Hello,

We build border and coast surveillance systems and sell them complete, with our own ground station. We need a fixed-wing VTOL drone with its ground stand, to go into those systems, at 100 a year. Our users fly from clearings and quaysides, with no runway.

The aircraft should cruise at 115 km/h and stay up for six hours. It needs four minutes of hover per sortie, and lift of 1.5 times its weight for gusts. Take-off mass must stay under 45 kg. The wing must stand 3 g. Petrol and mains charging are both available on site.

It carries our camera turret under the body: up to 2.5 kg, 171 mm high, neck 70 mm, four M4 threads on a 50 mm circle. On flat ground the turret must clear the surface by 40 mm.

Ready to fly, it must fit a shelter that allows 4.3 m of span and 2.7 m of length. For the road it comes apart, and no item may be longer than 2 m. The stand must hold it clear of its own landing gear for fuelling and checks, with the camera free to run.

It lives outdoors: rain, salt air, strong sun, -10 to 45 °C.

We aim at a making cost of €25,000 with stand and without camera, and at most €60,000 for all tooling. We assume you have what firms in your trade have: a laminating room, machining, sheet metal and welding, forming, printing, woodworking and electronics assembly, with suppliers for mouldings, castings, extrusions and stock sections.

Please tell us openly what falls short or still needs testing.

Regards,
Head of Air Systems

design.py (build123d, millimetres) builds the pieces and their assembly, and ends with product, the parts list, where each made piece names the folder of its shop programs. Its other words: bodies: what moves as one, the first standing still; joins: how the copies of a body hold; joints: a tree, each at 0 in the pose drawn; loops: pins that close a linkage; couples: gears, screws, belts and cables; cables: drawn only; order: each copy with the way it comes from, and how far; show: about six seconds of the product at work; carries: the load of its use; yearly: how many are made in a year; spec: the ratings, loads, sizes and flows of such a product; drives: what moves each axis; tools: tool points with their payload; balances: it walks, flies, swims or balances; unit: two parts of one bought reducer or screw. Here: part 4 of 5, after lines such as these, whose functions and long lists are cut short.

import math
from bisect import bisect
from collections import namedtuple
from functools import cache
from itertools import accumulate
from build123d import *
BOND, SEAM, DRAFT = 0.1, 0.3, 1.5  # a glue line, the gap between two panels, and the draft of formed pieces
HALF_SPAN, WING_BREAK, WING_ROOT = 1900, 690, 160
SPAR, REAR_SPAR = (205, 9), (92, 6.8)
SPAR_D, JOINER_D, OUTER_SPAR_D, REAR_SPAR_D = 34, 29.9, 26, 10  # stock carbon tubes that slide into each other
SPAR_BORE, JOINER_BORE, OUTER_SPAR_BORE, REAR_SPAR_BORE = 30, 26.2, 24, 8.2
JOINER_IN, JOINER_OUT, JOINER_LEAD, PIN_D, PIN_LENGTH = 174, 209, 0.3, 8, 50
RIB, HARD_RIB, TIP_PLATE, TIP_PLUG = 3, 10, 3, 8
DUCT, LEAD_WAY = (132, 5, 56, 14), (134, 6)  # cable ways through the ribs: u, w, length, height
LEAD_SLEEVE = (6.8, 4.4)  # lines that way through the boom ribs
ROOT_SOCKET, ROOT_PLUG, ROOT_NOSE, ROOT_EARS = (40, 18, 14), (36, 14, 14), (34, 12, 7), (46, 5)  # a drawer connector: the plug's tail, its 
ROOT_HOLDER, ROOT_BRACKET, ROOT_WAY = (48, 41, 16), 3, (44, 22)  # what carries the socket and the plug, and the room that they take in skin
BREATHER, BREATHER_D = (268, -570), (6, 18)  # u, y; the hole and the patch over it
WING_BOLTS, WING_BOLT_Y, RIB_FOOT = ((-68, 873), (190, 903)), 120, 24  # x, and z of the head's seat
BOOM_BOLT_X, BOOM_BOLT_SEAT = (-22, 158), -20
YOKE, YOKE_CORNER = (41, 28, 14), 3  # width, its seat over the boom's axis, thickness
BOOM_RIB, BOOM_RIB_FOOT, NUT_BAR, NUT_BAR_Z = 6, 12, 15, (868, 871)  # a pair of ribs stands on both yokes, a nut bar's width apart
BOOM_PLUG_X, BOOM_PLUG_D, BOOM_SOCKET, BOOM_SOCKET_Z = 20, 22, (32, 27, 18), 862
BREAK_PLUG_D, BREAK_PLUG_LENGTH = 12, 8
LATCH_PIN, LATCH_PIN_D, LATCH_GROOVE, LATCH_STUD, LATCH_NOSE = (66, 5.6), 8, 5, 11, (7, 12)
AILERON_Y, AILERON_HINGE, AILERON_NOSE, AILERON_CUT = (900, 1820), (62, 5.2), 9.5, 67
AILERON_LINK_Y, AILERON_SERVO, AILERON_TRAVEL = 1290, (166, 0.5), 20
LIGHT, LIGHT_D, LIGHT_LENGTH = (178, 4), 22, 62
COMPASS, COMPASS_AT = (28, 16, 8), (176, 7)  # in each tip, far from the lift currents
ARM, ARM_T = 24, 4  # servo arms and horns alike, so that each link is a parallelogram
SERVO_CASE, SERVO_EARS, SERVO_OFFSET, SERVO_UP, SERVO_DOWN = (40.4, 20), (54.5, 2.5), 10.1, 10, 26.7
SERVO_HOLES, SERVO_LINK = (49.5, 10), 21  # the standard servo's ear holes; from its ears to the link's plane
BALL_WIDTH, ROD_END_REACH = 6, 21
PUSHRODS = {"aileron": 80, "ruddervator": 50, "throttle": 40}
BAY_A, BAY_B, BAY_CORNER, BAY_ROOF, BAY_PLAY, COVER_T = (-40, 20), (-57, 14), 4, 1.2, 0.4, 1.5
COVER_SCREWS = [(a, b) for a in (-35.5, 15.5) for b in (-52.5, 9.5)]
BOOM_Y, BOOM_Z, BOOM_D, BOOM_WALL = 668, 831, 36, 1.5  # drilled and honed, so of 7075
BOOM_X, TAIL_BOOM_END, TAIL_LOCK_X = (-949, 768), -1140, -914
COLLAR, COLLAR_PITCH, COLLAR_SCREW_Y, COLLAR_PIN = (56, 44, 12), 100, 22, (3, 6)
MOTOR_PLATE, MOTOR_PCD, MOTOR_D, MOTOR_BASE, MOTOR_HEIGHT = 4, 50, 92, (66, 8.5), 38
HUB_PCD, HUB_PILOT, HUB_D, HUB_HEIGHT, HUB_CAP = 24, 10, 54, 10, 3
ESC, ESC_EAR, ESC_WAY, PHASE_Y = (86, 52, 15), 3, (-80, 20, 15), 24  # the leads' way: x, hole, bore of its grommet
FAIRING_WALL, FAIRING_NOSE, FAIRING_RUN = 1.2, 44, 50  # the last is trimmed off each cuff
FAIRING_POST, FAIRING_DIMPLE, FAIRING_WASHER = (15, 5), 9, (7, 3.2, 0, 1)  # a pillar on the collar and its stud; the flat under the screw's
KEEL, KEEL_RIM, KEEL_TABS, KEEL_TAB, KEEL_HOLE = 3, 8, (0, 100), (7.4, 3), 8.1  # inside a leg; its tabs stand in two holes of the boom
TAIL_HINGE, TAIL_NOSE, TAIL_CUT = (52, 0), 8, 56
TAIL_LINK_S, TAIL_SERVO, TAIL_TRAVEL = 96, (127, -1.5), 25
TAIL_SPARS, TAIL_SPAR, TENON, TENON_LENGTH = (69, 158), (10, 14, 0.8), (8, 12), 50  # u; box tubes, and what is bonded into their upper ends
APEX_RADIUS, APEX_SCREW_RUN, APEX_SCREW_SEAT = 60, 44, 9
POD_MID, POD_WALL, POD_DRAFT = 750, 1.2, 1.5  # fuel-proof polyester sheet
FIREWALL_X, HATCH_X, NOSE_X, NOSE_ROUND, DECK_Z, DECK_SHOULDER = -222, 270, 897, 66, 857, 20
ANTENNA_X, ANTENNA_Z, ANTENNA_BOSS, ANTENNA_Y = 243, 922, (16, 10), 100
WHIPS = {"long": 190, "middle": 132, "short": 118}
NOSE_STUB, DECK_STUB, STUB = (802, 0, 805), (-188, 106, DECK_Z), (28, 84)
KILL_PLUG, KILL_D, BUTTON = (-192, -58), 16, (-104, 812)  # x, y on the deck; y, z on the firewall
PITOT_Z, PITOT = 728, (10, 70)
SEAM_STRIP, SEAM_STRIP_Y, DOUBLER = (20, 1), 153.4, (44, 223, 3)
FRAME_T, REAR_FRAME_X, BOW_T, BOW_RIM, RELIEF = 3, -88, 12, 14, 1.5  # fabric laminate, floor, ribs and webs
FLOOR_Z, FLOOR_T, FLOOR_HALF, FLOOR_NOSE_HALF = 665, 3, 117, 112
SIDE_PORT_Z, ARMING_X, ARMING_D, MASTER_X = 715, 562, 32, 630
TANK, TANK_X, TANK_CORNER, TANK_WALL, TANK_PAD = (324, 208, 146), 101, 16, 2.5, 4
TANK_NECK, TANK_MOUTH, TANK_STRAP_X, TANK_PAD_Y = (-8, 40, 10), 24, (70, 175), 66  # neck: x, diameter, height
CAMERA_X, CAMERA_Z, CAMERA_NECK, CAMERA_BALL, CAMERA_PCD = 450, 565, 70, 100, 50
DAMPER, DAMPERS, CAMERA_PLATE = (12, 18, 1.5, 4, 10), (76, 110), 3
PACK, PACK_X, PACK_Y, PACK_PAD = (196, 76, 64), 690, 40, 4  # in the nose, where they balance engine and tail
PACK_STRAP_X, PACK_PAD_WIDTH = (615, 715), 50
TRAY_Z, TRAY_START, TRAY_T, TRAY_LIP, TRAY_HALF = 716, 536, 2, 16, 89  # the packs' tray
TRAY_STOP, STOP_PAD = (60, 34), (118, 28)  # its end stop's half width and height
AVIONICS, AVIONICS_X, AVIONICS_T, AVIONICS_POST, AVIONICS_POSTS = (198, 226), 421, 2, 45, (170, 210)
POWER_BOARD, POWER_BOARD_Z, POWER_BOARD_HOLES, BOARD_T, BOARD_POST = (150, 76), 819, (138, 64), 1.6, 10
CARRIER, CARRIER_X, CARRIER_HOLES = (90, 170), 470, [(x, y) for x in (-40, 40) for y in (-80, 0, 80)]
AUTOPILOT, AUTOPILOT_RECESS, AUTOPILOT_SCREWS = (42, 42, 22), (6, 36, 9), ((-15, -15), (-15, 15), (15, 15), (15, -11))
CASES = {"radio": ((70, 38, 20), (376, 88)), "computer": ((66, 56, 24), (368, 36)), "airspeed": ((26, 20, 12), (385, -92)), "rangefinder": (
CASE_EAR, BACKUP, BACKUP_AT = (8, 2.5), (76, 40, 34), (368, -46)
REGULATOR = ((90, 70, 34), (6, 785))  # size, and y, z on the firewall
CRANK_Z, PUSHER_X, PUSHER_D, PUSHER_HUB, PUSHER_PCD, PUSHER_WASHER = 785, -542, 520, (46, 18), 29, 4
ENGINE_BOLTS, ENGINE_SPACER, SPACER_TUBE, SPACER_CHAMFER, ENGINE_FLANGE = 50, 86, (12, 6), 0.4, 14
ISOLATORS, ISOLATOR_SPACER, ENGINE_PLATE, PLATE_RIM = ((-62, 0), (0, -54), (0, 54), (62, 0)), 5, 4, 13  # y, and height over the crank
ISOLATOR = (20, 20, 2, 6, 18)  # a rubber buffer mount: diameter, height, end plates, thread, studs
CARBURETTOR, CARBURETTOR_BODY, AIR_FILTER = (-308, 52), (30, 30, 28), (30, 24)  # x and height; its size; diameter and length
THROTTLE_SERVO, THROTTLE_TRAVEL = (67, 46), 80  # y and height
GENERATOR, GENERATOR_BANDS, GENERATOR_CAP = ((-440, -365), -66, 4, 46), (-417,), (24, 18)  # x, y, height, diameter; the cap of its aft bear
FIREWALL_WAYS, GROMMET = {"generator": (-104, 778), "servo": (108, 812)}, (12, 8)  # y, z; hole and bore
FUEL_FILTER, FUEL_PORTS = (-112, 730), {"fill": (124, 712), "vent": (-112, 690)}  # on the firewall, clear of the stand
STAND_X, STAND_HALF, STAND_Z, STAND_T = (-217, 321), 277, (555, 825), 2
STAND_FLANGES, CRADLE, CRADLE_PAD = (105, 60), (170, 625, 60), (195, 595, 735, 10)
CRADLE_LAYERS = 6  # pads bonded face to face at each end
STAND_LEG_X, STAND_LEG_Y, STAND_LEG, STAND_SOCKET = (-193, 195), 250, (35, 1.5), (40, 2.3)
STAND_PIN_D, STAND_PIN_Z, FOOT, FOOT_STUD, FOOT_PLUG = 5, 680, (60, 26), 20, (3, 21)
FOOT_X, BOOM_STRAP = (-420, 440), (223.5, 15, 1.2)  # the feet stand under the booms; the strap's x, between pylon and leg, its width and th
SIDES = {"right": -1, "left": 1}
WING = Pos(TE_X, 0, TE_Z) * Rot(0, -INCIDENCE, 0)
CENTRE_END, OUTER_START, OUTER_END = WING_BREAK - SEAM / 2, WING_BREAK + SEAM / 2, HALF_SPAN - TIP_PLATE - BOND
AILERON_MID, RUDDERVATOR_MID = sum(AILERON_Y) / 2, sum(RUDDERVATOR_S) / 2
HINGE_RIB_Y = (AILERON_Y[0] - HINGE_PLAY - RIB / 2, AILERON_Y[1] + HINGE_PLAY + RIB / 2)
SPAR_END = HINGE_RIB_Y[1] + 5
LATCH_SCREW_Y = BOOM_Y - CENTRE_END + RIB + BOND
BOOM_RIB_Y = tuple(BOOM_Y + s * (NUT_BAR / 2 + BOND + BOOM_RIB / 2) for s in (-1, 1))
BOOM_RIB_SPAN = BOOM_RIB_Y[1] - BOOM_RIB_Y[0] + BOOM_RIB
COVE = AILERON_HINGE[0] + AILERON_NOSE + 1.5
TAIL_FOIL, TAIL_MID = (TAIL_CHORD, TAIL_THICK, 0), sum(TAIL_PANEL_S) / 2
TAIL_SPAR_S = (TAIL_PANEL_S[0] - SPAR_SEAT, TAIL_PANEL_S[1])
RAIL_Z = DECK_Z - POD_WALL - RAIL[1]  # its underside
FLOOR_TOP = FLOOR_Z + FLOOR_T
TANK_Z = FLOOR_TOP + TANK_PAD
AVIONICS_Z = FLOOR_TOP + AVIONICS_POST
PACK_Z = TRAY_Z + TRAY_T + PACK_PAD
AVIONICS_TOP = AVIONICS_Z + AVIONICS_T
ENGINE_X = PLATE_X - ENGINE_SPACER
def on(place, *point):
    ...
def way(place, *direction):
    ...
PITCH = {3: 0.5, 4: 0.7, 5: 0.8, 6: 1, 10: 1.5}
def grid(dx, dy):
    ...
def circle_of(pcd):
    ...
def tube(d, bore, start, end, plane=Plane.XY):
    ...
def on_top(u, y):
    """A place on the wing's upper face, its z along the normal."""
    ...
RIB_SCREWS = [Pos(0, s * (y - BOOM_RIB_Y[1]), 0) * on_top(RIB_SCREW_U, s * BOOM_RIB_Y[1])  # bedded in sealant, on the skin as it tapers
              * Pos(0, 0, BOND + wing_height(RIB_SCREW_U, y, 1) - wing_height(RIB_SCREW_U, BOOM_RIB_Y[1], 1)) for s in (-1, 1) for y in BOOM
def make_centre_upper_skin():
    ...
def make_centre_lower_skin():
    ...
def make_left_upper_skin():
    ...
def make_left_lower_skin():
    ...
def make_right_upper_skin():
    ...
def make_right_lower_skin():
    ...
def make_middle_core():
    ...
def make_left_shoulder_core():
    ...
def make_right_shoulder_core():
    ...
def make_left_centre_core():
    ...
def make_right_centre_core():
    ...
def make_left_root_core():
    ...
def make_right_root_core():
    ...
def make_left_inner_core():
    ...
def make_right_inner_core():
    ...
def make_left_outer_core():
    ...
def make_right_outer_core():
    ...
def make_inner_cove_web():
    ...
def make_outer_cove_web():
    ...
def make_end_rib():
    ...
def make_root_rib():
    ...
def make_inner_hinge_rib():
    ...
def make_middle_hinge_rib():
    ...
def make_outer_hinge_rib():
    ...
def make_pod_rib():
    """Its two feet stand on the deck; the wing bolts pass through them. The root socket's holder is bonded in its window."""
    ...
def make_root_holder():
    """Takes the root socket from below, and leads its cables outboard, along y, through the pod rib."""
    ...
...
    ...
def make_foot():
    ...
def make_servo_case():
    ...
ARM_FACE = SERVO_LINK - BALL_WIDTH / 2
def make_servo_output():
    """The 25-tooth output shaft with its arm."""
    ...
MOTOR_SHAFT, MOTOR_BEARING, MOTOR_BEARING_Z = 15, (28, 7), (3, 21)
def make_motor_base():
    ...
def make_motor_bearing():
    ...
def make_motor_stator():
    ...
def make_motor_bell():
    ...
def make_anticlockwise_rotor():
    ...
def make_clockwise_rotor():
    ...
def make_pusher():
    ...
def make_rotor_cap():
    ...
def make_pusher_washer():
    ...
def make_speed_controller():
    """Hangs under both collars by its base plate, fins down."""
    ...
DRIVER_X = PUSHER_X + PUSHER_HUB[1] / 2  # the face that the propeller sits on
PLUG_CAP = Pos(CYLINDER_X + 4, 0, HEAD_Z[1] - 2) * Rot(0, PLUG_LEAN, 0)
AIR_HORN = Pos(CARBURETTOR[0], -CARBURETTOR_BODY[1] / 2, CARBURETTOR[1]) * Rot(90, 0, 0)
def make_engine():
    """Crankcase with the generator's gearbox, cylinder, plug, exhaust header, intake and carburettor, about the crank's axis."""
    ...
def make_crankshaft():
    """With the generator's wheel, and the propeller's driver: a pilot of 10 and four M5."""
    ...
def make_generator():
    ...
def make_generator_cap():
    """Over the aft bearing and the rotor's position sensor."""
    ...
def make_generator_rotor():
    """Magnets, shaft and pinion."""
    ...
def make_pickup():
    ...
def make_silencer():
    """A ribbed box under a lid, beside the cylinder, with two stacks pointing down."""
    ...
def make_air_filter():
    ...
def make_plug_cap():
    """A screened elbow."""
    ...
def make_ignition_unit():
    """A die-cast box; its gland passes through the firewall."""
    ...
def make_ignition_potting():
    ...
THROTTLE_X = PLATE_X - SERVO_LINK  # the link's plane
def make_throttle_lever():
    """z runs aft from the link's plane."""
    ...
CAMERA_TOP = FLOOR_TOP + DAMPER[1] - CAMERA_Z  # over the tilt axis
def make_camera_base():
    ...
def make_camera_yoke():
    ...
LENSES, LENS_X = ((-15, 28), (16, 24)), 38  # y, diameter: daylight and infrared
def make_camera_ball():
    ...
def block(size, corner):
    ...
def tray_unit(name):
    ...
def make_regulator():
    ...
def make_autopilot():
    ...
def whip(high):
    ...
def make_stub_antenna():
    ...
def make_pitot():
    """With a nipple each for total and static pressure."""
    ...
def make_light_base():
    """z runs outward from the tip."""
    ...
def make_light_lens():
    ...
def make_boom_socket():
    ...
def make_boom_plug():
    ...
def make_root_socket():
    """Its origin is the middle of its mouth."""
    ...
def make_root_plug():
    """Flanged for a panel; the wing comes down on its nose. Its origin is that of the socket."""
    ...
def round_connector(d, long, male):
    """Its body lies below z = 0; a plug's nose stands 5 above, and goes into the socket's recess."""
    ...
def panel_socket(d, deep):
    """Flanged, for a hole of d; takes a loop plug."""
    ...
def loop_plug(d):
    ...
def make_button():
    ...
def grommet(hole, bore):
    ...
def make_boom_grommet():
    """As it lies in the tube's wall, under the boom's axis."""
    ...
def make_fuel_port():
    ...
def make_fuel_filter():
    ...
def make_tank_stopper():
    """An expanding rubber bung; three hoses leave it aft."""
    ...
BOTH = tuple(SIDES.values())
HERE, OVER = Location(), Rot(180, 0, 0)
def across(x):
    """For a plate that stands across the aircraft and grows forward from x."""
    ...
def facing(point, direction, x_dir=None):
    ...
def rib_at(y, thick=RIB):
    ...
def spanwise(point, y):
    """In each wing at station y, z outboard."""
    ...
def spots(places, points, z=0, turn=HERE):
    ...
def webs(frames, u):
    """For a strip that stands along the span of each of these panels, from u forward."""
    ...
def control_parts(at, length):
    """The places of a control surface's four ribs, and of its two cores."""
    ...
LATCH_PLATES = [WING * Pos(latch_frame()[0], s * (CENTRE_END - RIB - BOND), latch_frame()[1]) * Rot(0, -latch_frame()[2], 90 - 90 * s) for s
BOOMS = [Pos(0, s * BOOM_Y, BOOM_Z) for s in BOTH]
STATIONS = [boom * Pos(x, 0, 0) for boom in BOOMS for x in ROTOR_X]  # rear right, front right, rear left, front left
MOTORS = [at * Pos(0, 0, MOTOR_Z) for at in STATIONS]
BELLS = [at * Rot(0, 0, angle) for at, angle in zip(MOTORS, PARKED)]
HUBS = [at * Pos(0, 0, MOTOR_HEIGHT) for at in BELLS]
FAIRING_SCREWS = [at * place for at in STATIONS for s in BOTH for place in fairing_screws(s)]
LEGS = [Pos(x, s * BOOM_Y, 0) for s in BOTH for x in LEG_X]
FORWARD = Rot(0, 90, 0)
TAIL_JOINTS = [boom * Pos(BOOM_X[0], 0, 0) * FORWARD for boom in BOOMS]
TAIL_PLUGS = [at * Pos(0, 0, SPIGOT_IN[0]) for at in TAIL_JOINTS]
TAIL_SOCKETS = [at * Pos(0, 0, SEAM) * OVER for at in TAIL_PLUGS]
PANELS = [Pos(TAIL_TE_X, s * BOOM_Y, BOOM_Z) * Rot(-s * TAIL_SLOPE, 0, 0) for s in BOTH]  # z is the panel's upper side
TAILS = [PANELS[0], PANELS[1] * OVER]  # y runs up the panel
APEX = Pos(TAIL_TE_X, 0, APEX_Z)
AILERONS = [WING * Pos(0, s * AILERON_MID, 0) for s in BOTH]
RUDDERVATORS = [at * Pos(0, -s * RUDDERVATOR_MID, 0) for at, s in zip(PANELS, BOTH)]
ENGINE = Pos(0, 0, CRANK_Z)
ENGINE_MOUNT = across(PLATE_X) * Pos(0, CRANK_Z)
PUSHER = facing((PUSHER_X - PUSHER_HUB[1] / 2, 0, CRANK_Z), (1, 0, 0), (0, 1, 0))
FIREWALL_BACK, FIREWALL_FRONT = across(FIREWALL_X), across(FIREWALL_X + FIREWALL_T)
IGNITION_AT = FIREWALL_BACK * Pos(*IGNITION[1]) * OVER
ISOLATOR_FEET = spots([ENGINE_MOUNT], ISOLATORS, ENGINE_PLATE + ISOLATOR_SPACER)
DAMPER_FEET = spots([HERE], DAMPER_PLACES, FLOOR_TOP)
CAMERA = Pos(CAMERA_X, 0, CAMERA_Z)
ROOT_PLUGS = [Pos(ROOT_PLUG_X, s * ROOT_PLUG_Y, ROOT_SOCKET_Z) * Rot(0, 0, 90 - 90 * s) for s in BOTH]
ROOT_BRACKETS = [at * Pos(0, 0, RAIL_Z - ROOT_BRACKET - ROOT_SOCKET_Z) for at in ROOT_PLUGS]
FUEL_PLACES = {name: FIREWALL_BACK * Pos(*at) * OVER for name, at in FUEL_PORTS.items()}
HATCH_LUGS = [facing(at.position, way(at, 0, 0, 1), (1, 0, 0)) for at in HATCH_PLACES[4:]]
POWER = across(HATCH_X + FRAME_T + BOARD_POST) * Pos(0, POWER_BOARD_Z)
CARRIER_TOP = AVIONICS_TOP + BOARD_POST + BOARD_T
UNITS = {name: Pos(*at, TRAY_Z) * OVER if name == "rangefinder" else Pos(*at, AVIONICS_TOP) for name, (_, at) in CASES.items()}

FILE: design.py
UNIT_EARS = [at * Pos(s * (CASES[name][0][0] + CASE_EAR[0]) / 2, 0, CASE_EAR[1]) for name, at in UNITS.items() for s in BOTH]
UNIT_GRIP = Pos(0, 0, -CASE_EAR[1] - AVIONICS_T) * OVER
UNIT_SCREWS = UNIT_EARS[:6] + [at * UNIT_GRIP for at in UNIT_EARS[6:]]  # the rangefinder's have their flat heads toward the packs
WHIP_FEET = {name: Pos(ANTENNA_X, y, ANTENNA_Z) for name, y in zip(WHIPS, (ANTENNA_Y, 0, -ANTENNA_Y))}
KILL, STOPPER = Pos(*KILL_PLUG, DECK_Z), Pos(TANK_NECK[0], 0, TANK_Z + TANK[2] + TANK_NECK[2])
STAND_LEGS = [Pos(x, s * STAND_LEG_Y, 0) * Rot(0, 0, -90 * s) for s in BOTH for x in STAND_LEG_X]
STAND_FEET = [Pos(x, s * BOOM_Y, 0) for s in BOTH for x in FOOT_X]

# A servo, its link and what it works: both shafts where they cross the link's plane, their direction, the arms' direction, and that of the case's length
Linkage = namedtuple("Linkage", "name moves pivot hinge shaft arm long rod")
BAYS = [*((WING * Pos(AILERON_SERVO[0], s * AILERON_LINK_Y, AILERON_SERVO[1]), s) for s in BOTH),
        *((panel * Pos(TAIL_SERVO[0], -s * TAIL_LINK_S, TAIL_SERVO[1]), -s) for panel, s in zip(PANELS, BOTH))]


def bay_linkage(name, bay, hand, servo, hinge):
    return Linkage(name, name, bay.position, on(bay, hinge[0] - servo[0], 0, hinge[1] - servo[1]), way(bay, 0, hand, 0), way(bay, 0, 0, -1), way(bay, 1, 0, 0), PUSHRODS[name.split()[1]])


def throttle_linkage():
    pivot, hinge, shaft = Vector(THROTTLE_X, THROTTLE_SERVO[0], CRANK_Z + THROTTLE_SERVO[1]), Vector(THROTTLE_X, 0, CRANK_Z + CARBURETTOR[1]), Vector(-1, 0, 0)
    square = shaft.cross(hinge - pivot).normalized()
    return Linkage("throttle", "throttle", pivot, hinge, shaft, square.rotate(Axis((0, 0, 0), shaft), -THROTTLE_TRAVEL / 2), Vector(0, 1, 0), PUSHRODS["throttle"])


LINKAGES = [*(bay_linkage(f"{side} aileron", *bay, AILERON_SERVO, AILERON_HINGE) for side, bay in zip(SIDES, BAYS[:2])),
            *(bay_linkage(f"{side} ruddervator", *bay, TAIL_SERVO, TAIL_HINGE) for side, bay in zip(SIDES, BAYS[2:])), throttle_linkage()]
THROTTLE = LINKAGES[-1]
SERVOS = [facing(k.pivot - k.shaft * SERVO_LINK, k.shaft, k.long) for k in LINKAGES]
SERVO_ARMS = [facing(k.pivot - k.shaft * SERVO_LINK, k.shaft, k.shaft.cross(k.arm)) for k in LINKAGES]
ROD_ENDS = [facing(a + k.arm * ARM, a - b, k.shaft.cross(a - b)) for k in LINKAGES for a, b in ((k.pivot, k.hinge), (k.hinge, k.pivot))]
RODS = [at * Pos(0, 0, (k.rod - (k.pivot - k.hinge).length) / 2) for at, k in zip(ROD_ENDS[::2], LINKAGES)]
ARM_SCREWS = [*(facing(k.pivot + k.arm * ARM + k.shaft * BALL_WIDTH / 2, k.shaft) for k in LINKAGES),
              facing(THROTTLE.hinge + THROTTLE.arm * ARM - THROTTLE.shaft * BALL_WIDTH / 2, -THROTTLE.shaft)]
HORN_SCREWS = [facing(k.hinge + k.arm * ARM + k.shaft * BALL_WIDTH / 2, k.shaft) for k in LINKAGES[:4]]
HORN_SIDE = (BALL_WIDTH + ARM_T) / 2
COVER_Z = -SERVO_CASE[1] / 2 - COVER_T
EAR_HOLES = [(x + SERVO_OFFSET - SERVO_CASE[0] / 2, y) for x, y in grid(*SERVO_HOLES)]
WASHER, WIDE_WASHER = (12, 6.4, 0, 1.6), (18, 6.4, 0, 1.6)  # ISO 7089 and ISO 7093, M6


if __name__ == "__main__":
    assembly = Compound(children=[
        *[across(x) * make_stand_end() for x in (STAND_X[0], STAND_X[1] - STAND_T)],  # Stand end
        Pos(0, -STAND_HALF, STAND_Z[0]) * make_stand_right_side(),  # Stand right side-1
        Pos(0, STAND_HALF, STAND_Z[0]) * make_stand_left_side(),  # Stand left side-1
        *[at * Pos(0, 0, SOCKET_Z) * make_stand_socket() for at in STAND_LEGS],  # Stand socket
        *[at * Pos(0, 0, STAND_LEG_Z) * make_stand_leg() for at in STAND_LEGS],  # Stand leg
        *[Pos(x, 0, RUNNER_Z + STAND_LEG[0] / 2) * Rot(0, 0, 90) * make_stand_crossbar() for x in STAND_LEG_X],  # Stand crossbar
        *[Pos(0, s * BOOM_Y, RUNNER_Z + STAND_LEG[0] / 2) * make_stand_runner() for s in BOTH],  # Stand runner
        *[at * Pos(0, 0, RUNNER_Z) * make_foot_plug() for at in STAND_FEET],  # Foot plug
        *[at * make_foot() for at in STAND_FEET],  # Foot
        *[at * Pos(BOOM_STRAP[0], 0, 0) * boom_strap() for at in BOOMS],  # Boom strap
        *[at * Pos(STAND_SOCKET[0] / 2, 0, STAND_PIN_Z) * FORWARD * ring(STAND_PIN_D, 3, -STAND_SOCKET[0], 0) for at in STAND_LEGS],  # Stand pin
        *[across(x + k * s * CRADLE_PAD[3]) * make_cradle_pad() for x, s in ((STAND_X[0] + STAND_T, 1), (STAND_X[1] - STAND_T - CRADLE_PAD[3], -1)) for k in range(CRADLE_LAYERS)],  # Cradle pad

        HERE * make_hull(),  # Hull-1
        HERE * make_deck(),  # Deck-1
        DOUBLER_AT * make_deck_doubler(),  # Deck doubler-1
        *[Pos(0, s * (SEAM_STRIP_Y - SEAM_STRIP[1]), POD_MID) * Rot(-90 * s, 0, 0) * make_seam_strip() for s in BOTH],  # Seam strip
        HERE * make_pitot_block(),  # Pitot block-1
        HERE * make_hatch(),  # Hatch-1
        HERE * make_rim_seal(),  # Rim seal-1
        HERE * make_arch_seal(),  # Arch seal-1
        HERE * make_antenna_grommet(),  # Antenna grommet-1
        *[at * make_hatch_lug() for at in HATCH_LUGS],  # Hatch lug
        *[at * screw("ISO7380", 4, 8) for at in HATCH_PLACES],  # Hatch screw
        *[at * Pos(0, 0, -3) * ring(5, 4, -6, 0) for at in HATCH_PLACES],  # Hatch insert
        FIREWALL_BACK * make_firewall(),  # Firewall-1
        across(REAR_FRAME_X) * make_rear_frame(),  # Rear frame-1
        across(HATCH_X) * make_main_frame(),  # Main frame-1
        HERE * make_middle_bow(),  # Middle bow-1
        HERE * make_nose_bow(),  # Nose bow-1
        Pos(0, 0, FLOOR_Z) * make_floor(),  # Floor-1
        *[Pos(0, *at) * make_wing_rail() for at in RAIL_PLACES],  # Wing rail
        *[Pos(0, *at) * make_longeron() for at in LONGERON_PLACES],  # Longeron
        *[at * screw("ISO7380", 5, 12) for at in spots([FIREWALL_BACK], RAIL_PLACES + LONGERON_PLACES, 0, OVER)],  # Longeron screw
        *[at * make_root_bracket() for at in ROOT_BRACKETS],  # Root bracket
        *[at * make_root_plug() for at in ROOT_PLUGS],  # Root plug
        *[at * screw("ISO7380", 3, 8) for at in spots(ROOT_BRACKETS, [(s * ROOT_EARS[0] / 2, 0) for s in BOTH], 0, OVER)],  # Root plug screw
        *[Pos(x, s * WING_BOLT_Y, RAIL_Z - ROOT_BRACKET) * OVER * screw("ISO7380", 3, 10) for s in BOTH for x in ROOT_SCREW_X],  # Root bracket screw
        Pos(TANK_X, 0, TANK_Z) * make_tank(),  # Tank-1
        *[Pos(TANK_X, s * TANK_PAD_Y, FLOOR_TOP) * make_tank_pad() for s in BOTH],  # Tank pad
        *[Pos(x, 0, FLOOR_Z) * strap(TANK[1], TANK_Z + TANK[2] - FLOOR_Z, TANK_CORNER) for x in TANK_STRAP_X],  # Tank strap
        STOPPER * make_tank_stopper(),  # Tank stopper-1
        FUEL_PLACES["vent"] * make_fuel_port(),  # Vent port-1
        FUEL_PLACES["fill"] * make_fuel_port(),  # Fill port-1
        FIREWALL_BACK * Pos(*FUEL_FILTER) * OVER * make_fuel_filter(),  # Fuel filter-1
        *[at * grommet(*GROMMET) for at in spots([FIREWALL_BACK], FIREWALL_WAYS.values())],  # Grommet

        *[at * buffer_plate(*DAMPER) for foot in DAMPER_FEET for at in (foot, foot * Pos(0, 0, DAMPER[1]) * OVER)],  # Damper end
        *[at * buffer_rubber(*DAMPER) for at in DAMPER_FEET],  # Damper rubber
        *[at * nut("ISO10511", 4) for at in spots([HERE], DAMPER_PLACES, FLOOR_Z, OVER) + spots([HERE], DAMPER_PLACES, FLOOR_TOP + DAMPER[1] + CAMERA_PLATE)],  # Damper nut
        Pos(CAMERA_X, 0, FLOOR_TOP + DAMPER[1]) * make_camera_plate(),  # Camera plate-1
        CAMERA * make_camera_base(),  # Camera base-1
        CAMERA * make_camera_yoke(),  # Camera yoke-1
        CAMERA * make_camera_ball(),  # Camera ball-1
        CAMERA * Pos(LENS_X, LENSES[0][0], 0) * FORWARD * ring(LENSES[0][1], 0, -3, 0),  # Daylight window-1
        CAMERA * Pos(LENS_X, LENSES[1][0], 0) * FORWARD * ring(LENSES[1][1], 0, -3, 0),  # Infrared window-1
        *[at * screw("ISO7380", 4, 10) for at in spots([CAMERA], circle_of(CAMERA_PCD), CAMERA_TOP + CAMERA_PLATE)],  # Camera screw

        Pos(0, 0, TRAY_Z) * make_battery_tray(),  # Battery tray-1
        *[at * ring(4, 3, -5, 0) for at in spots([HERE], TRAY_SCREW_PLACES, TRAY_Z)],  # Tray insert
        *[at * screw("ISO7380", 3, 8) for at in spots([HERE], TRAY_SCREW_PLACES, TRAY_Z + TRAY_T)],  # Tray screw
        *[Pos(PACK_X, s * PACK_Y, TRAY_Z + TRAY_T) * make_battery_pad() for s in BOTH],  # Battery pad
        across(TRAY_END - TRAY_T - PACK_PAD) * Pos(0, TRAY_Z + TRAY_STOP[1] - STOP_PAD[1] / 2) * make_stop_pad(),  # Stop pad-1
        *[Pos(PACK_X, s * PACK_Y, PACK_Z) * block(PACK, 4) for s in BOTH],  # Lift battery
        *[Pos(x, 0, TRAY_Z) * strap(2 * PACK_Y + PACK[1], PACK_Z + PACK[2] - TRAY_Z, 4) for x in PACK_STRAP_X],  # Battery strap
        POWER * make_power_board(),  # Power board-1
        Pos(CARRIER_X, 0, CARRIER_TOP - BOARD_T) * make_carrier_board(),  # Carrier board-1
        *[at * standoff(BOARD_POST) for at in spots([POWER], grid(*POWER_BOARD_HOLES), -BOARD_POST) + spots([HERE], CARRIER_POSTS, AVIONICS_TOP)],  # Board post
        *[at * screw("ISO7380", 3, 8) for at in spots([across(HATCH_X)], POWER_BOARD_SCREWS, 0, OVER)],  # Frame screw
        *[at * screw("ISO7380", 3, 6) for at in spots([POWER], grid(*POWER_BOARD_HOLES), BOARD_T) + spots([HERE], CARRIER_POSTS, CARRIER_TOP) + spots([HERE], CARRIER_POSTS, AVIONICS_Z, OVER)],  # Board screw
        Pos(0, 0, AVIONICS_Z) * make_avionics_tray(),  # Avionics tray-1
        *[at * standoff(AVIONICS_POST) for at in spots([HERE], AVIONICS_POST_PLACES, FLOOR_TOP)],  # Avionics post
        *[at * screw("ISO7380", 3, 10) for at in spots([HERE], AVIONICS_POST_PLACES, FLOOR_Z, OVER) + spots([HERE], AVIONICS_POST_PLACES, AVIONICS_TOP)],  # Avionics screw
        Pos(CARRIER_X, 0, CARRIER_TOP) * make_autopilot(),  # Autopilot-1
        *[at * screw("ISO7380", 3, 6) for at in spots([Pos(CARRIER_X, 0, CARRIER_TOP)], AUTOPILOT_SCREWS, -BOARD_T, OVER)],  # Autopilot screw
        UNITS["radio"] * tray_unit("radio"),  # Radio-1
        UNITS["computer"] * tray_unit("computer"),  # Video computer-1
        UNITS["airspeed"] * tray_unit("airspeed"),  # Airspeed sensor-1
        UNITS["rangefinder"] * tray_unit("rangefinder"),  # Rangefinder-1
        *[at * screw("ISO7380", 3, 10) for at in UNIT_SCREWS],  # Unit screw
        *[at * UNIT_GRIP * nut("ISO10511", 3) for at in UNIT_SCREWS],  # Unit nut
        Pos(*BACKUP_AT, AVIONICS_TOP) * make_backup_pad(),  # Backup pad-1
        Pos(*BACKUP_AT, AVIONICS_TOP + PACK_PAD) * block(BACKUP, 3),  # Backup battery-1
        Pos(*BACKUP_AT, AVIONICS_Z) * strap(BACKUP[1], AVIONICS_T + PACK_PAD + BACKUP[2], 3),  # Backup strap-1
        FIREWALL_FRONT * Pos(*REGULATOR[1]) * make_regulator(),  # Regulator-1
        IGNITION_AT * make_ignition_unit(),  # Ignition unit-1
        IGNITION_AT * make_ignition_potting(),  # Ignition potting-1
        *[at * screw("ISO7380", 4, 10) for at in spots([FIREWALL_BACK], REGULATOR_SCREWS, 0, OVER) + spots([FIREWALL_FRONT], IGNITION_SCREWS)],  # Firewall screw
        FIREWALL_BACK * Pos(*BUTTON) * OVER * make_button(),  # Motor button-1
        KILL * panel_socket(KILL_D, 16),  # Kill socket-1
        KILL * loop_plug(KILL_D),  # Kill plug-1
        SIDE_PORTS["arming"] * panel_socket(ARMING_D, 22),  # Arming socket-1
        SIDE_PORTS["arming"] * loop_plug(ARMING_D),  # Arming plug-1
        SIDE_PORTS["master"] * panel_socket(KILL_D, 16),  # Master socket-1
        SIDE_PORTS["master"] * loop_plug(KILL_D),  # Master plug-1
        Pos(PITOT_X, 0, PITOT_Z) * FORWARD * make_pitot(),  # Pitot tube-1
        *[Pos(*at) * make_stub_antenna() for at in (NOSE_STUB, DECK_STUB)],  # Stub antenna
        WHIP_FEET["long"] * whip(WHIPS["long"]),  # Long whip-1
        WHIP_FEET["middle"] * whip(WHIPS["middle"]),  # Middle whip-1
        WHIP_FEET["short"] * whip(WHIPS["short"]),  # Short whip-1
        *[at * Pos(0, 0, -t) * OVER * nut("ISO4035", 6) for at, t in ((Pos(*NOSE_STUB), 6), (Pos(*DECK_STUB), POD_WALL + BOND + DOUBLER[2]), *((at, ANTENNA_BOSS[1]) for at in WHIP_FEET.values()))],  # Antenna nut

        *[at * buffer_plate(*ISOLATOR) for foot in ISOLATOR_FEET for at in (foot, foot * Pos(0, 0, ISOLATOR[1]) * OVER)],  # Isolator end
        *[at * buffer_rubber(*ISOLATOR) for at in ISOLATOR_FEET],  # Isolator rubber
        *[at * make_isolator_spacer() for at in spots([ENGINE_MOUNT], ISOLATORS, ENGINE_PLATE)],  # Isolator spacer
        *[at * ring(*WIDE_WASHER) for at in spots([FIREWALL_FRONT], ISOLATOR_PLACES)],  # Isolator washer
        *[at * nut("ISO10511", 6) for at in spots([FIREWALL_FRONT], ISOLATOR_PLACES, WIDE_WASHER[3]) + spots([ENGINE_MOUNT], ISOLATORS, 0, OVER)],  # Isolator nut
        ENGINE_MOUNT * make_engine_plate(),  # Engine plate-1
        *[at * make_engine_spacer() for at in spots([ENGINE_MOUNT], grid(ENGINE_BOLTS, ENGINE_BOLTS), -ENGINE_SPACER)],  # Engine spacer
        *[at * screw("ISO4762", 5, 100) for at in spots([ENGINE_MOUNT], grid(ENGINE_BOLTS, ENGINE_BOLTS), ENGINE_PLATE)],  # Engine bolt
        ENGINE * make_engine(),  # Engine-1
        ENGINE * make_crankshaft(),  # Crankshaft-1
        ENGINE * make_generator(),  # Starter-generator-1
        ENGINE * facing((GENERATOR[0][0], *GENERATOR[1:3]), (-1, 0, 0)) * make_generator_cap(),  # Generator cap-1
        ENGINE * make_generator_rotor(),  # Generator rotor-1
        ENGINE * make_pickup(),  # Crank pickup-1
        ENGINE * make_silencer(),  # Silencer-1
        ENGINE * AIR_HORN * make_air_filter(),  # Air filter-1
        ENGINE * PLUG_CAP * make_plug_cap(),  # Plug cap-1
        facing(THROTTLE.hinge, THROTTLE.shaft, THROTTLE.shaft.cross(THROTTLE.arm)) * make_throttle_lever(),  # Throttle lever-1
        *[at * screw("ISO7380", 4, 8) for at in spots(SERVOS[4:], EAR_HOLES, SERVO_EARS[1])],  # Throttle servo screw
        PUSHER * make_pusher(),  # Pusher-1
        PUSHER * Pos(0, 0, -PUSHER_WASHER) * make_pusher_washer(),  # Pusher washer-1
        *[at * screw("ISO4762", 5, 30) for at in spots([PUSHER], circle_of(PUSHER_PCD), -PUSHER_WASHER, OVER)],  # Pusher screw

        WING * make_centre_upper_skin(),  # Centre upper skin-1
        WING * make_centre_lower_skin(),  # Centre lower skin-1
        spanwise(SPAR, 0)[1] * make_centre_spar(),  # Centre spar-1
        spanwise(REAR_SPAR, 0)[1] * make_centre_rear_spar(),  # Centre rear spar-1
        *[at * make_pod_rib() for at in rib_at(WING_BOLT_Y, HARD_RIB)],  # Pod rib
        *[at * make_root_holder() for at in ROOT_PLUGS],  # Root holder
        *[at * make_root_socket() for at in ROOT_PLUGS],  # Root socket
        WING * make_middle_core(),  # Middle core-1
        WING * make_right_shoulder_core(),  # Right shoulder core-1
        WING * make_left_shoulder_core(),  # Left shoulder core-1
        WING * make_right_centre_core(),  # Right centre core-1
        WING * make_left_centre_core(),  # Left centre core-1
        WING * on_top(*BREATHER) * ring(BREATHER_D[1], 0, 0, 0.4),  # Breather patch-1
        *[rib_at(y, BOOM_RIB)[k] * make_boom_rib() for k in range(2) for y in BOOM_RIB_Y],  # Boom rib
        *[Pos(x, s * BOOM_Y, z) * make_nut_bar() for s in BOTH for x, z in zip(BOOM_BOLT_X, NUT_BAR_Z)],  # Nut bar
        *[at * make_latch_block() for at in rib_at(BOOM_Y, NUT_BAR)],  # Latch block
        *[at * Pos(*LEAD_WAY) * tube(*LEAD_SLEEVE, 0, BOOM_RIB_SPAN) for at in rib_at(BOOM_Y, BOOM_RIB_SPAN)],  # Lead sleeve
        *[WING * at * screw("ISO7380", 3, 6) for at in RIB_SCREWS],  # Rib screw
        *[at * make_end_rib() for at in rib_at(CENTRE_END - RIB / 2)],  # End rib
        HERE * make_antenna_fairing(),  # Antenna fairing-1
        *[Pos(WING_BOLTS[0][0], s * WING_BOLT_Y, WING_BOLTS[0][1]) * screw("ISO4762", 6, 30) for s in BOTH],  # Rear wing bolt
        *[Pos(WING_BOLTS[1][0], s * WING_BOLT_Y, WING_BOLTS[1][1]) * screw("ISO4762", 6, 60) for s in BOTH],  # Front wing bolt
        *[Pos(BOOM_PLUG_X, s * BOOM_Y, BOOM_SOCKET_Z) * make_boom_socket() for s in BOTH],  # Boom socket
        *[at * round_connector(BREAK_PLUG_D, BREAK_PLUG_LENGTH, False) for at in spanwise(LEAD_WAY, CENTRE_END)],  # Wing socket
        *[at * OVER * round_connector(BREAK_PLUG_D, BREAK_PLUG_LENGTH, True) for at in spanwise(LEAD_WAY, OUTER_START)],  # Wing plug
        *[at * make_latch_plate() for at in LATCH_PLATES],  # Latch plate
        *[at * Pos(0, LATCH_SCREW_Y, 0) * screw("ISO7380", 4, 10) for at in LATCH_PLATES],  # Latch screw

        WING * make_right_upper_skin(),  # Right upper skin-1
        WING * make_right_lower_skin(),  # Right lower skin-1
        WING * make_left_upper_skin(),  # Left upper skin-1
        WING * make_left_lower_skin(),  # Left lower skin-1
        *[at * make_joiner() for at in spanwise(SPAR, WING_BREAK)],  # Joiner
        *[at * make_outer_spar() for at in spanwise(SPAR, OUTER_START)],  # Outer spar
        *[at * make_outer_rear_spar() for at in spanwise(REAR_SPAR, OUTER_START)],  # Outer rear spar
        *[at * make_incidence_pin() for at in spanwise(REAR_SPAR, WING_BREAK - PIN_LENGTH / 2)],  # Incidence pin
        *[at * OVER * make_latch_pin() for at in spanwise(LATCH_PIN, OUTER_START)],  # Latch pin
        *[at * nut("ISO10511", 5) for at in spanwise(LATCH_PIN, OUTER_START + RIB)],  # Latch nut
        *[at * make_root_rib() for at in rib_at(OUTER_START + RIB / 2)],  # Root rib
        *[at * make_inner_hinge_rib() for at in rib_at(HINGE_RIB_Y[0])],  # Inner hinge rib
        *[at * make_middle_hinge_rib() for at in rib_at(AILERON_MID)],  # Middle hinge rib
        *[at * make_outer_hinge_rib() for at in rib_at(HINGE_RIB_Y[1])],  # Outer hinge rib
        WING * make_right_root_core(),  # Right root core-1
        WING * make_right_inner_core(),  # Right inner core-1
        WING * make_right_outer_core(),  # Right outer core-1
        WING * make_left_root_core(),  # Left root core-1
        WING * make_left_inner_core(),  # Left inner core-1
        WING * make_left_outer_core(),  # Left outer core-1
        *[at * make_inner_cove_web() for at in webs([(WING, s) for s in BOTH], COVE)],  # Inner cove web
        *[at * make_outer_cove_web() for at in webs([(WING, s) for s in BOTH], COVE)],  # Outer cove web
        *[at * block(COMPASS, 1) for at in spanwise(COMPASS_AT, HINGE_RIB_Y[1] + RIB / 2)],  # Compass
        WING * make_right_tip(),  # Right tip-1
        WING * make_left_tip(),  # Left tip-1
        *[at * make_light_base() for at in spanwise(LIGHT, HALF_SPAN)],  # Light base
        spanwise(LIGHT, HALF_SPAN)[0] * make_light_lens(),  # Green lens-1
        spanwise(LIGHT, HALF_SPAN)[1] * make_light_lens(),  # Red lens-1
        *[at * make_aileron() for at in AILERONS],  # Aileron
        *[at * make_aileron_rib() for surface in AILERONS for at in control_parts(surface, AILERON[2])[0]],  # Aileron rib
        *[at * make_aileron_core() for surface in AILERONS for at in control_parts(surface, AILERON[2])[1]],  # Aileron core
        *[WING * Pos(0, s * (AILERON_LINK_Y - HORN_SIDE), 0) * make_aileron_horn() for s in BOTH],  # Aileron horn
        *[at * make_aileron_wire() for at in spanwise(AILERON_HINGE, AILERON_WIRE_Y[0])],  # Aileron wire

        BAYS[1][0] * make_servo_frame(),  # Servo frame-1
        BAYS[0][0] * make_mirrored_servo_frame(),  # Mirrored servo frame-1
        BAYS[2][0] * make_tail_servo_frame(),  # Tail servo frame-1
        BAYS[3][0] * make_mirrored_tail_servo_frame(),  # Mirrored tail servo frame-1
        *[bay * Pos(0, 0, COVER_Z) * make_servo_cover() for bay, hand in BAYS if hand > 0],  # Servo cover
        *[bay * Pos(0, 0, COVER_Z) * make_mirrored_servo_cover() for bay, hand in BAYS if hand < 0],  # Mirrored servo cover
        *[bay * Pos(a, hand * b, COVER_Z) * OVER * screw("TAPPING", 2.2, 6.5) for bay, hand in BAYS for a, b in COVER_SCREWS],  # Cover screw
        *[at * make_servo_case() for at in SERVOS],  # Servo
        *[at * screw("TAPPING", 3.5, 9.5) for at in spots(SERVOS[:4], EAR_HOLES, SERVO_EARS[1])],  # Servo screw

        *[at * make_servo_output() for at in SERVO_ARMS],  # Servo arm
        *[at * make_rod_end() for at in ROD_ENDS],  # Rod end
        *[at * make_rod_end_ball() for at in ROD_ENDS],  # Rod end ball
        *[at * ring(3, 0, -PUSHRODS["aileron"], 0) for at in RODS[:2]],  # Aileron rod
        *[at * ring(3, 0, -PUSHRODS["ruddervator"], 0) for at in RODS[2:4]],  # Ruddervator rod
        RODS[4] * ring(3, 0, -PUSHRODS["throttle"], 0),  # Throttle rod-1
        *[at * Pos(0, 0, -ROD_END_REACH) * OVER * nut("ISO4032", 3) for at in ROD_ENDS],  # Jam nut
        *[at * screw("ISO4762", 3, 10) for at in ARM_SCREWS],  # Arm screw
        *[at * screw("ISO4762", 3, 16) for at in HORN_SCREWS],  # Horn screw
        *[at * Pos(0, 0, -BALL_WIDTH - ARM_T) * OVER * nut("ISO10511", 3) for at in HORN_SCREWS],  # Horn nut

        *[at * make_boom() for at in BOOMS],  # Boom
        BOOMS[0] * make_right_pylon(),  # Right pylon-1
        BOOMS[1] * make_left_pylon(),  # Left pylon-1
        *[at * Pos(BOOM_PLUG_X, 0, 0) * make_boom_plug() for at in BOOMS],  # Boom plug
        *[at * across(x - YOKE[2] / 2) * make_boom_yoke() for at in BOOMS for x in BOOM_BOLT_X],  # Boom yoke
        *[at * make_boom_sleeve() for at in spots(BOOMS, [(x, 0) for x in BOOM_BOLT_X], BOOM_BOLT_SEAT)],  # Boom sleeve
        *[at * ring(*WASHER) for at in spots(BOOMS, [(x, 0) for x in BOOM_BOLT_X], BOOM_BOLT_SEAT, OVER)],  # Boom washer
        *[at * screw("ISO4762", 6, 70) for at in spots(BOOMS, [(x, 0) for x in BOOM_BOLT_X], BOOM_BOLT_SEAT - WASHER[3], OVER)],  # Boom bolt
        *[at * Pos(ESC_WAY[0], 0, 0) * make_boom_grommet() for at in STATIONS],  # Boom grommet
        *[at * make_leg_right() for at in LEGS],  # Leg right
        *[at * make_leg_left() for at in LEGS],  # Leg left
        *[at * Pos(0, KEEL / 2, 0) * Rot(90, 0, 0) * make_leg_keel() for at in LEGS],  # Leg keel
        *[at * across((s * COLLAR_PITCH - COLLAR[2]) / 2) * make_collar() for at in STATIONS for s in BOTH],  # Collar
        *[at * Pos(s * COLLAR_PITCH / 2, 0, COLLAR[1] / 2) * ring(COLLAR_PIN[0], 1.8, -COLLAR_PIN[1], 0) for at in STATIONS for s in BOTH],  # Collar pin
        *[at * Pos(0, 0, -MOTOR_PLATE) * make_motor_plate() for at in MOTORS],  # Motor plate
        *[at * screw("ISO10642", 4, 12) for at in spots(MOTORS, COLLAR_SCREWS)],  # Motor plate screw
        *[at * screw("ISO10642", 4, 10) for at in spots(MOTORS, circle_of(MOTOR_PCD), -MOTOR_PLATE, OVER)],  # Motor screw
        *[at * make_motor_base() for at in MOTORS],  # Motor base
        *[at * make_motor_stator() for at in MOTORS],  # Motor stator
        *[at * Pos(0, 0, z) * make_motor_bearing() for at in MOTORS for z in MOTOR_BEARING_Z],  # Motor bearing
        *[at * make_motor_bell() for at in BELLS],  # Motor bell
        *[at * make_clockwise_rotor() for at in (HUBS[0], HUBS[3])],  # Clockwise rotor
        *[at * make_anticlockwise_rotor() for at in (HUBS[1], HUBS[2])],  # Anticlockwise rotor
        *[at * Pos(0, 0, HUB_HEIGHT) * make_rotor_cap() for at in HUBS],  # Rotor cap
        *[at * screw("ISO4762", 4, 20) for at in spots(HUBS, circle_of(HUB_PCD), HUB_HEIGHT + HUB_CAP)],  # Rotor screw
        *[at * Pos(0, 0, -COLLAR[1] / 2) * make_speed_controller() for at in STATIONS],  # Speed controller
        *[at * screw("ISO7380", 4, 10) for at in spots(STATIONS, COLLAR_SCREWS, -COLLAR[1] / 2 - ESC_EAR, OVER)],  # Controller screw
        *[at * make_rear_fairing_right() for at in STATIONS[::2]],  # Rear fairing right
        *[at * make_rear_fairing_left() for at in STATIONS[::2]],  # Rear fairing left
        *[at * make_front_fairing_right() for at in STATIONS[1::2]],  # Front fairing right
        *[at * make_front_fairing_left() for at in STATIONS[1::2]],  # Front fairing left
        *[at * Pos(0, 0, -FAIRING_WALL - FAIRING_POST[0]) * make_fairing_post() for at in FAIRING_SCREWS],  # Fairing post
        *[at * ring(*FAIRING_WASHER) for at in FAIRING_SCREWS],  # Fairing washer
        *[at * Pos(0, 0, FAIRING_WASHER[3]) * screw("ISO7380", 3, 8) for at in FAIRING_SCREWS],  # Fairing screw

        *[at * make_boom_bush() for at in TAIL_SOCKETS],  # Boom bush
        *[at * round_connector(BREAK_PLUG_D, BREAK_PLUG_LENGTH, False) for at in TAIL_SOCKETS],  # Tail socket
        *[at * make_spigot_bush() for at in TAIL_PLUGS],  # Spigot bush
        *[at * round_connector(BREAK_PLUG_D, BREAK_PLUG_LENGTH, True) for at in TAIL_PLUGS],  # Tail plug
        *[at * make_tail_spigot() for at in TAIL_JOINTS],  # Tail spigot
        *[at * Pos(TAIL_LOCK_X, 0, BOOM_D / 2) * screw("ISO4762", 4, 45) for at in BOOMS],  # Tail bolt
        *[at * Pos(TAIL_LOCK_X, 0, -BOOM_D / 2) * OVER * nut("ISO10511", 4) for at in BOOMS],  # Tail nut
        *[at * Pos(TAIL_BOOM_END, 0, 0) * FORWARD * make_tail_boom() for at in BOOMS],  # Tail boom
        *[at * make_tail_root() for at in TAILS],  # Tail root
        *[at * Pos(u, sum(TAIL_SPAR_S) / 2, 0) * make_tail_spar() for at in TAILS for u in TAIL_SPARS],  # Tail spar
        PANELS[0] * make_right_tail_core(),  # Right tail core-1
        PANELS[1] * make_left_tail_core(),  # Left tail core-1
        *[at * make_tail_cove_web() for at in webs(zip(PANELS, (1, -1)), TAIL_WEB_U)],  # Tail cove web
        *[at * make_tail_upper_skin() for at in (PANELS[0], PANELS[1] * Pos(0, -2 * TAIL_MID, 0))],  # Tail upper skin
        PANELS[0] * make_right_tail_skin(),  # Right tail skin-1
        PANELS[1] * make_left_tail_skin(),  # Left tail skin-1
        *[at * Pos(TAIL_HINGE[0], RUDDERVATOR_MID + RIB / 2, 0) * Rot(90, 0, 0) * make_tail_hinge() for at in TAILS],  # Tail hinge
        *[at * Pos(TAIL_HINGE[0], TAIL_WIRE_S[0], 0) * Rot(-90, 0, 0) * make_tail_wire() for at in TAILS],  # Tail wire
        *[at * make_ruddervator() for at in RUDDERVATORS],  # Ruddervator
        *[at * make_ruddervator_rib() for surface in RUDDERVATORS for at in control_parts(surface, RUDDERVATOR[2])[0]],  # Ruddervator rib
        *[at * make_ruddervator_core() for surface in RUDDERVATORS for at in control_parts(surface, RUDDERVATOR[2])[1]],  # Ruddervator core
        *[at * Pos(0, -s * (TAIL_LINK_S - HORN_SIDE), 0) * make_tail_horn() for at, s in zip(PANELS, BOTH)],  # Tail horn
        APEX * make_apex_cap(),  # Apex cap-1
        *[APEX * across(u - TENON[0] / 2) * make_apex_joiner() for u in TAIL_SPARS],  # Apex joiner
        *[APEX * at * Pos(0, 0, APEX_SCREW_SEAT) * screw("ISO7380", 4, 12) for s in BOTH for at in apex_places(s)],  # Apex screw
    ])


# ---------------------------------------------------------------- product

WHITE, GREY, STAND_GREY = "#e3e6e9 paint", "#a9afb5 paint", "#85898f paint"
AL, HARD_AL, SHEET_AL, LAMINATE, NYLON = "aluminium 6061-T6", "aluminium 7075-T6", "aluminium 5052-H32", "phenolic laminate", "PA12"


def made(material, finish, *names):
    return {name: {"folder": name.lower().replace(" ", "_"), "material": material, "finish": finish} for name in names}


def standard(size, *names):
    return {name: {"bought": size} for name in names}


def bought(what, material, finish, grams, threads=(), **more):
    return {"bought": what, "material": material, "finish": finish, "grams": grams, **({"threads": list(threads)} if threads else {}), **more}


def carbon_tube(d, bore, length):
    return bought(f"roll-wrapped carbon tube {d:g} x {bore:g}, cut to {length:.0f}", "carbon fibre", "#26282b plastic", round(1.55e-3 * math.pi / 4 * (d * d - bore * bore) * length))


def thread(d, start, end, male=False):
    return {"male": male, "d": d, "pitch": PITCH[d], "from": list(start), "to": list(end)}


def taps(d, points, z0, z1):
    return [thread(d, (x, y, z0), (x, y, z1)) for x, y in points]


MOTOR = "brushless outrunner motor 92 mm, 100 rpm/V, 52 V, 3.8 N m at 40 A, 70 A peak, with parking sensor"
PETROL_ENGINE = "two-stroke petrol engine 60 cc, 4 kW at 7500 rpm, with starter motor and generator 500 W on a gearbox 1.5 to 1, crank pickup, silencer and carburettor"
IGNITION_UNIT = "electronic ignition unit 7.4 V 5 W, potted in an aluminium box"
SERVO, ROD_END = "digital servo 40 x 20, steel gears, 7.4 V, 2 N m, with aluminium arm 24", "female rod end M3, right-hand, bore 3, 2.4 kN"
TURRET = "camera turret, daylight and infrared, direct-drive pan and tilt motor with encoders and slip ring, 12 to 28 V, 25 W"
DAMPER_MOUNT, ENGINE_MOUNTING = "silicone gel mount 12 x 18 M4, 3.2 N/mm, two studs 10 mm", "rubber buffer mount 20 x 20 M6, two studs 18 mm"
NAVIGATION_LIGHT, STANDOFF = "LED navigation light 12 to 28 V, 2 W", "brass pillar M3 x {}, tapped through, 5.5 across flats"
SEAL_STRIP = "self-adhesive sealing strip 16 x 2, cellular EPDM, {} long"
LIFT_POLES, ARMING_POLES = "2 poles 70 A, 150 A peak, and {} signal poles 5 A", "32 mm, 2 poles 200 A, 350 A peak, and 2 poles 15 A"
STUD = [thread(6, (0, 0, 0), (0, 0, -12), True)]
WHIP_STUD = [thread(6, (0, 0, 0), (0, 0, -16), True)]

PIECES = {
    **made(SHEET_AL, STAND_GREY, "Stand end", "Stand right side", "Stand left side"),
    **made(AL, STAND_GREY, "Stand socket", "Stand leg", "Stand crossbar", "Stand runner", "Foot plug"),
    **made("foam", "black foam", "Cradle pad", "Tank pad", "Battery pad", "Stop pad", "Backup pad"),
    **made("foam", "#e3e6e9 foam", "Middle core", *(f"{hand} {bay} core" for hand in ("Right", "Left") for bay in ("shoulder", "centre", "root", "inner", "outer", "tail")), "Aileron core", "Ruddervator core"),
    **made("PET", GREY, "Hull", "Deck", "Hatch"),
    **made("PC", WHITE, "Centre upper skin", "Centre lower skin", "Right upper skin", "Right lower skin", "Left upper skin", "Left lower skin",
           "Aileron", "Ruddervator", "Tail upper skin", "Right tail skin", "Left tail skin"),
    **made("PC", GREY, "Leg right", "Leg left"),
    **made("PET", "clear", "Seam strip"),
    **made(LAMINATE, "black plastic", "Rear frame", "Main frame", "Floor", "Deck doubler", "Inner hinge rib", "Middle hinge rib", "Outer hinge rib", "End rib", "Root rib",
           "Inner cove web", "Outer cove web", "Tail cove web", "Tail hinge", "Aileron rib", "Ruddervator rib"),
    **made(AL, GREY, "Firewall"),
    **made(NYLON, "black plastic", "Middle bow", "Nose bow", "Pitot block", "Aileron horn", "Tail horn", "Hatch lug", "Root holder", "Boom bush", "Spigot bush"),
    **made(NYLON, WHITE, "Right tip", "Left tip", "Apex cap", "Servo cover", "Mirrored servo cover"),
    **made(NYLON, "#e3e6e9 plastic", "Servo frame", "Mirrored servo frame", "Tail servo frame", "Mirrored tail servo frame"),
    **made(NYLON, GREY, "Antenna fairing", "Right pylon", "Left pylon", "Tail root"),
    **made("PC-ABS", GREY, "Rear fairing right", "Rear fairing left", "Front fairing right", "Front fairing left"),
    **made(HARD_AL, "aluminium", "Boom sleeve", "Nut bar", "Leg keel", "Longeron"),
    **made(HARD_AL, GREY, "Boom", "Tail boom"),
    **made(AL, "aluminium", "Root bracket", "Pod rib", "Boom rib", "Wing rail", "Collar", "Motor plate", "Tail spigot", "Apex joiner",
           "Engine plate", "Engine spacer", "Camera plate", "Avionics tray", "Isolator spacer", "Boom yoke", "Latch block", "Tail spar"),
    **made(SHEET_AL, "aluminium", "Battery tray"),
    **made("stainless steel 304", "stainless steel", "Latch plate", "Aileron wire", "Tail wire"),
    "Latch pin": {"folder": "latch_pin", "material": "stainless steel 303", "finish": "stainless steel", "threads": [thread(5, (0, 0, -1.5), (0, 0, -LATCH_STUD), True)]},
    **made("HDPE", "#e8e6dc plastic", "Tank"),
    **made("FR4", "green plastic", "Power board", "Carrier board"),

    **standard("ISO7380 M3x6", "Board screw", "Autopilot screw", "Rib screw"), **standard("ISO7380 M3x8", "Frame screw", "Tray screw", "Root plug screw", "Fairing screw"),
    **standard("ISO7380 M3x10", "Avionics screw", "Unit screw", "Root bracket screw"),
    **standard("ISO7380 M4x8", "Hatch screw", "Throttle servo screw"), **standard("ISO7380 M4x10", "Camera screw", "Latch screw", "Controller screw", "Firewall screw"),
    **standard("ISO7380 M4x12", "Apex screw"), **standard("ISO7380 M5x12", "Longeron screw"),
    **standard("ISO4762 M3x10", "Arm screw"), **standard("ISO4762 M3x16", "Horn screw"), **standard("ISO4762 M4x20", "Rotor screw"),
    **standard("ISO4762 M4x45", "Tail bolt"), **standard("ISO4762 M5x30", "Pusher screw"), **standard("ISO4762 M5x100", "Engine bolt"),
    **standard("ISO10511 M6", "Isolator nut"), **standard("ISO4762 M6x30", "Rear wing bolt"),
    **standard("ISO4762 M6x60", "Front wing bolt"), **standard("ISO4762 M6x70", "Boom bolt"),
    **standard("ISO10642 M4x10", "Motor screw"), **standard("ISO10642 M4x12", "Motor plate screw"), **standard("TAPPING 2.2x6.5", "Cover screw"), **standard("TAPPING 3.5x9.5", "Servo screw"),
    **standard("ISO4032 M3", "Jam nut"), **standard("ISO10511 M3", "Horn nut", "Unit nut"), **standard("ISO10511 M4", "Tail nut", "Damper nut"), **standard("ISO10511 M5", "Latch nut"), **standard("ISO4035 M6", "Antenna nut"),
    **standard("ISO7089 M6", "Boom washer"), **standard("INSERT M4x6", "Hatch insert"), **standard("INSERT M3x5", "Tray insert"), **standard("ISO2338 8x50", "Incidence pin"),
    **{f"{name.capitalize()} rod": {"bought": f"ROD M3x{length}"} for name, length in PUSHRODS.items()},
    "Centre spar": carbon_tube(SPAR_D, SPAR_BORE, 2 * CENTRE_END), "Centre rear spar": carbon_tube(REAR_SPAR_D, REAR_SPAR_BORE, 2 * CENTRE_END),
    "Outer spar": carbon_tube(OUTER_SPAR_D, OUTER_SPAR_BORE, SPAR_END - OUTER_START), "Outer rear spar": carbon_tube(REAR_SPAR_D, REAR_SPAR_BORE, SPAR_END - OUTER_START),
    "Joiner": carbon_tube(JOINER_D, JOINER_BORE, JOINER_IN + JOINER_OUT),
    "Fairing washer": bought("rubber washer 7 x 3.2 x 1", "rubber EPDM", "black rubber", 0.04),
    "Fairing post": bought(f"aluminium pillar M3 x {FAIRING_POST[0]}, male and female, 5.5 across flats", "aluminium", "aluminium", 1.1,
                           [thread(3, (0, 0, 0), (0, 0, -FAIRING_POST[1]), True), *taps(3, [(0, 0)], FAIRING_POST[0], FAIRING_POST[0] - 7)]),
    "Isolator washer": bought("wide washer ISO 7093 M6, 18 x 1.6", "zinc steel", "zinc steel", 2.8),
    "Avionics post": bought(STANDOFF.format(AVIONICS_POST), "brass", "brass", 7.5, [thread(3, (0, 0, 0), (0, 0, AVIONICS_POST))]),
    "Board post": bought(STANDOFF.format(BOARD_POST), "brass", "brass", 1.7, [thread(3, (0, 0, 0), (0, 0, BOARD_POST))]),
    "Stand pin": bought("spring pin ISO 8752 5 x 40, stainless", "stainless steel", "stainless steel", 4),
    "Collar pin": bought("spring pin ISO 8752 3 x 6, stainless", "stainless steel", "stainless steel", 0.2),
    "Foot": bought("levelling foot 60, stud M10 x 20, chrome", "steel", "chrome", 110, [thread(10, (0, 0, FOOT[1]), (0, 0, FOOT[1] + FOOT_STUD), True)]),
    "Damper end": bought(DAMPER_MOUNT, "steel", "zinc steel", 2.3, [thread(DAMPER[3], (0, 0, 0), (0, 0, -DAMPER[4]), True)]),
    "Damper rubber": bought(DAMPER_MOUNT, "silicone", "#7fa6c9 rubber", 1.8),
    "Isolator end": bought(ENGINE_MOUNTING, "steel", "zinc steel", 8.6, [thread(ISOLATOR[3], (0, 0, 0), (0, 0, -ISOLATOR[4]), True)]),
    "Isolator rubber": bought(ENGINE_MOUNTING, "rubber", "black rubber", 5.6),
    **{name: bought(f"hook-and-loop strap 20 x {length}", "fabric", "black fabric", length / 50) for name, length in (("Tank strap", 800), ("Battery strap", 500), ("Backup strap", 200))},
    "Boom strap": bought("lashing strap 15 x 1900 with cam buckle", "fabric", "black fabric", 55),

    "Motor base": bought(MOTOR, "aluminium", "black paint", 85, taps(4, circle_of(MOTOR_PCD), 0, 7)),
    "Motor stator": bought(MOTOR, "steel", "copper", 330),
    "Motor bearing": bought(MOTOR, "bearing steel", "steel", 16),
    "Motor bell": bought(MOTOR, "aluminium", "black paint", 215, taps(4, circle_of(HUB_PCD), MOTOR_HEIGHT, MOTOR_HEIGHT - 8)),
    "Speed controller": bought("brushless speed controller 60 V 80 A, 120 A peak, with propeller parking", "aluminium", "black paint", 115),
    "Clockwise rotor": bought("carbon propeller 31 x 10, clockwise", "carbon fibre", "#474b53 plastic", 125),
    "Anticlockwise rotor": bought("carbon propeller 31 x 10, anticlockwise", "carbon fibre", "#474b53 plastic", 125),
    "Rotor cap": bought("propeller clamp plate 50, 4 holes on 24", "aluminium", "aluminium", 15),
    "Pusher": bought("composite pusher propeller 20.5 x 12", "glass fibre", "#c4c7c9 plastic", 130),
    "Pusher washer": bought("propeller clamp plate 44, 4 holes on 29", "aluminium", "aluminium", 14),
    "Engine": bought(PETROL_ENGINE, "aluminium", "aluminium", 1650, [thread(5, (ENGINE_X, y, z), (ENGINE_X - 12, y, z)) for y, z in grid(ENGINE_BOLTS, ENGINE_BOLTS)]),
    "Crankshaft": bought(PETROL_ENGINE, "steel", "aluminium", 420, [thread(5, (DRIVER_X, y, z), (DRIVER_X + 10, y, z)) for y, z in circle_of(PUSHER_PCD)]),
    "Starter-generator": bought(PETROL_ENGINE, "steel", "black paint", 330),
    "Generator cap": bought(PETROL_ENGINE, "aluminium", "aluminium", 15),
    "Generator rotor": bought(PETROL_ENGINE, "steel", "steel", 230),
    "Crank pickup": bought(PETROL_ENGINE, "aluminium", "black paint", 4),
    "Silencer": bought(PETROL_ENGINE, "aluminium", "aluminium", 190),
    "Air filter": bought(PETROL_ENGINE, "foam", "#c9a91c plastic", 18),
    "Plug cap": bought(PETROL_ENGINE, "stainless steel", "stainless steel", 22),
    "Throttle lever": bought(PETROL_ENGINE, "brass", "brass", 10, taps(3, [(0, -ARM)], BALL_WIDTH / 2, BALL_WIDTH / 2 + ARM_T)),
    "Servo": bought(SERVO, "PA6", "black plastic", 56),
    "Servo arm": bought(SERVO, "aluminium", "aluminium", 4, taps(3, [(0, -ARM)], ARM_FACE, ARM_FACE - ARM_T)),
    "Rod end": bought(ROD_END, "zinc steel", "zinc steel", 4.5, taps(3, [(0, 0)], -ROD_END_REACH, 10 - ROD_END_REACH)),
    "Rod end ball": bought(ROD_END, "bearing steel", "chrome", 1.5),

    "Camera base": bought(TURRET, "aluminium", "#a9afb5 paint", 380, taps(4, circle_of(CAMERA_PCD), CAMERA_TOP, CAMERA_TOP - 8)),
    "Camera yoke": bought(TURRET, "aluminium", "#a9afb5 paint", 360),
    "Camera ball": bought(TURRET, "aluminium", "#a9afb5 paint", 640),
    "Daylight window": bought(TURRET, "glass", "#1b2430 plastic", 5),
    "Infrared window": bought(TURRET, "glass", "#3a3026 plastic", 7),
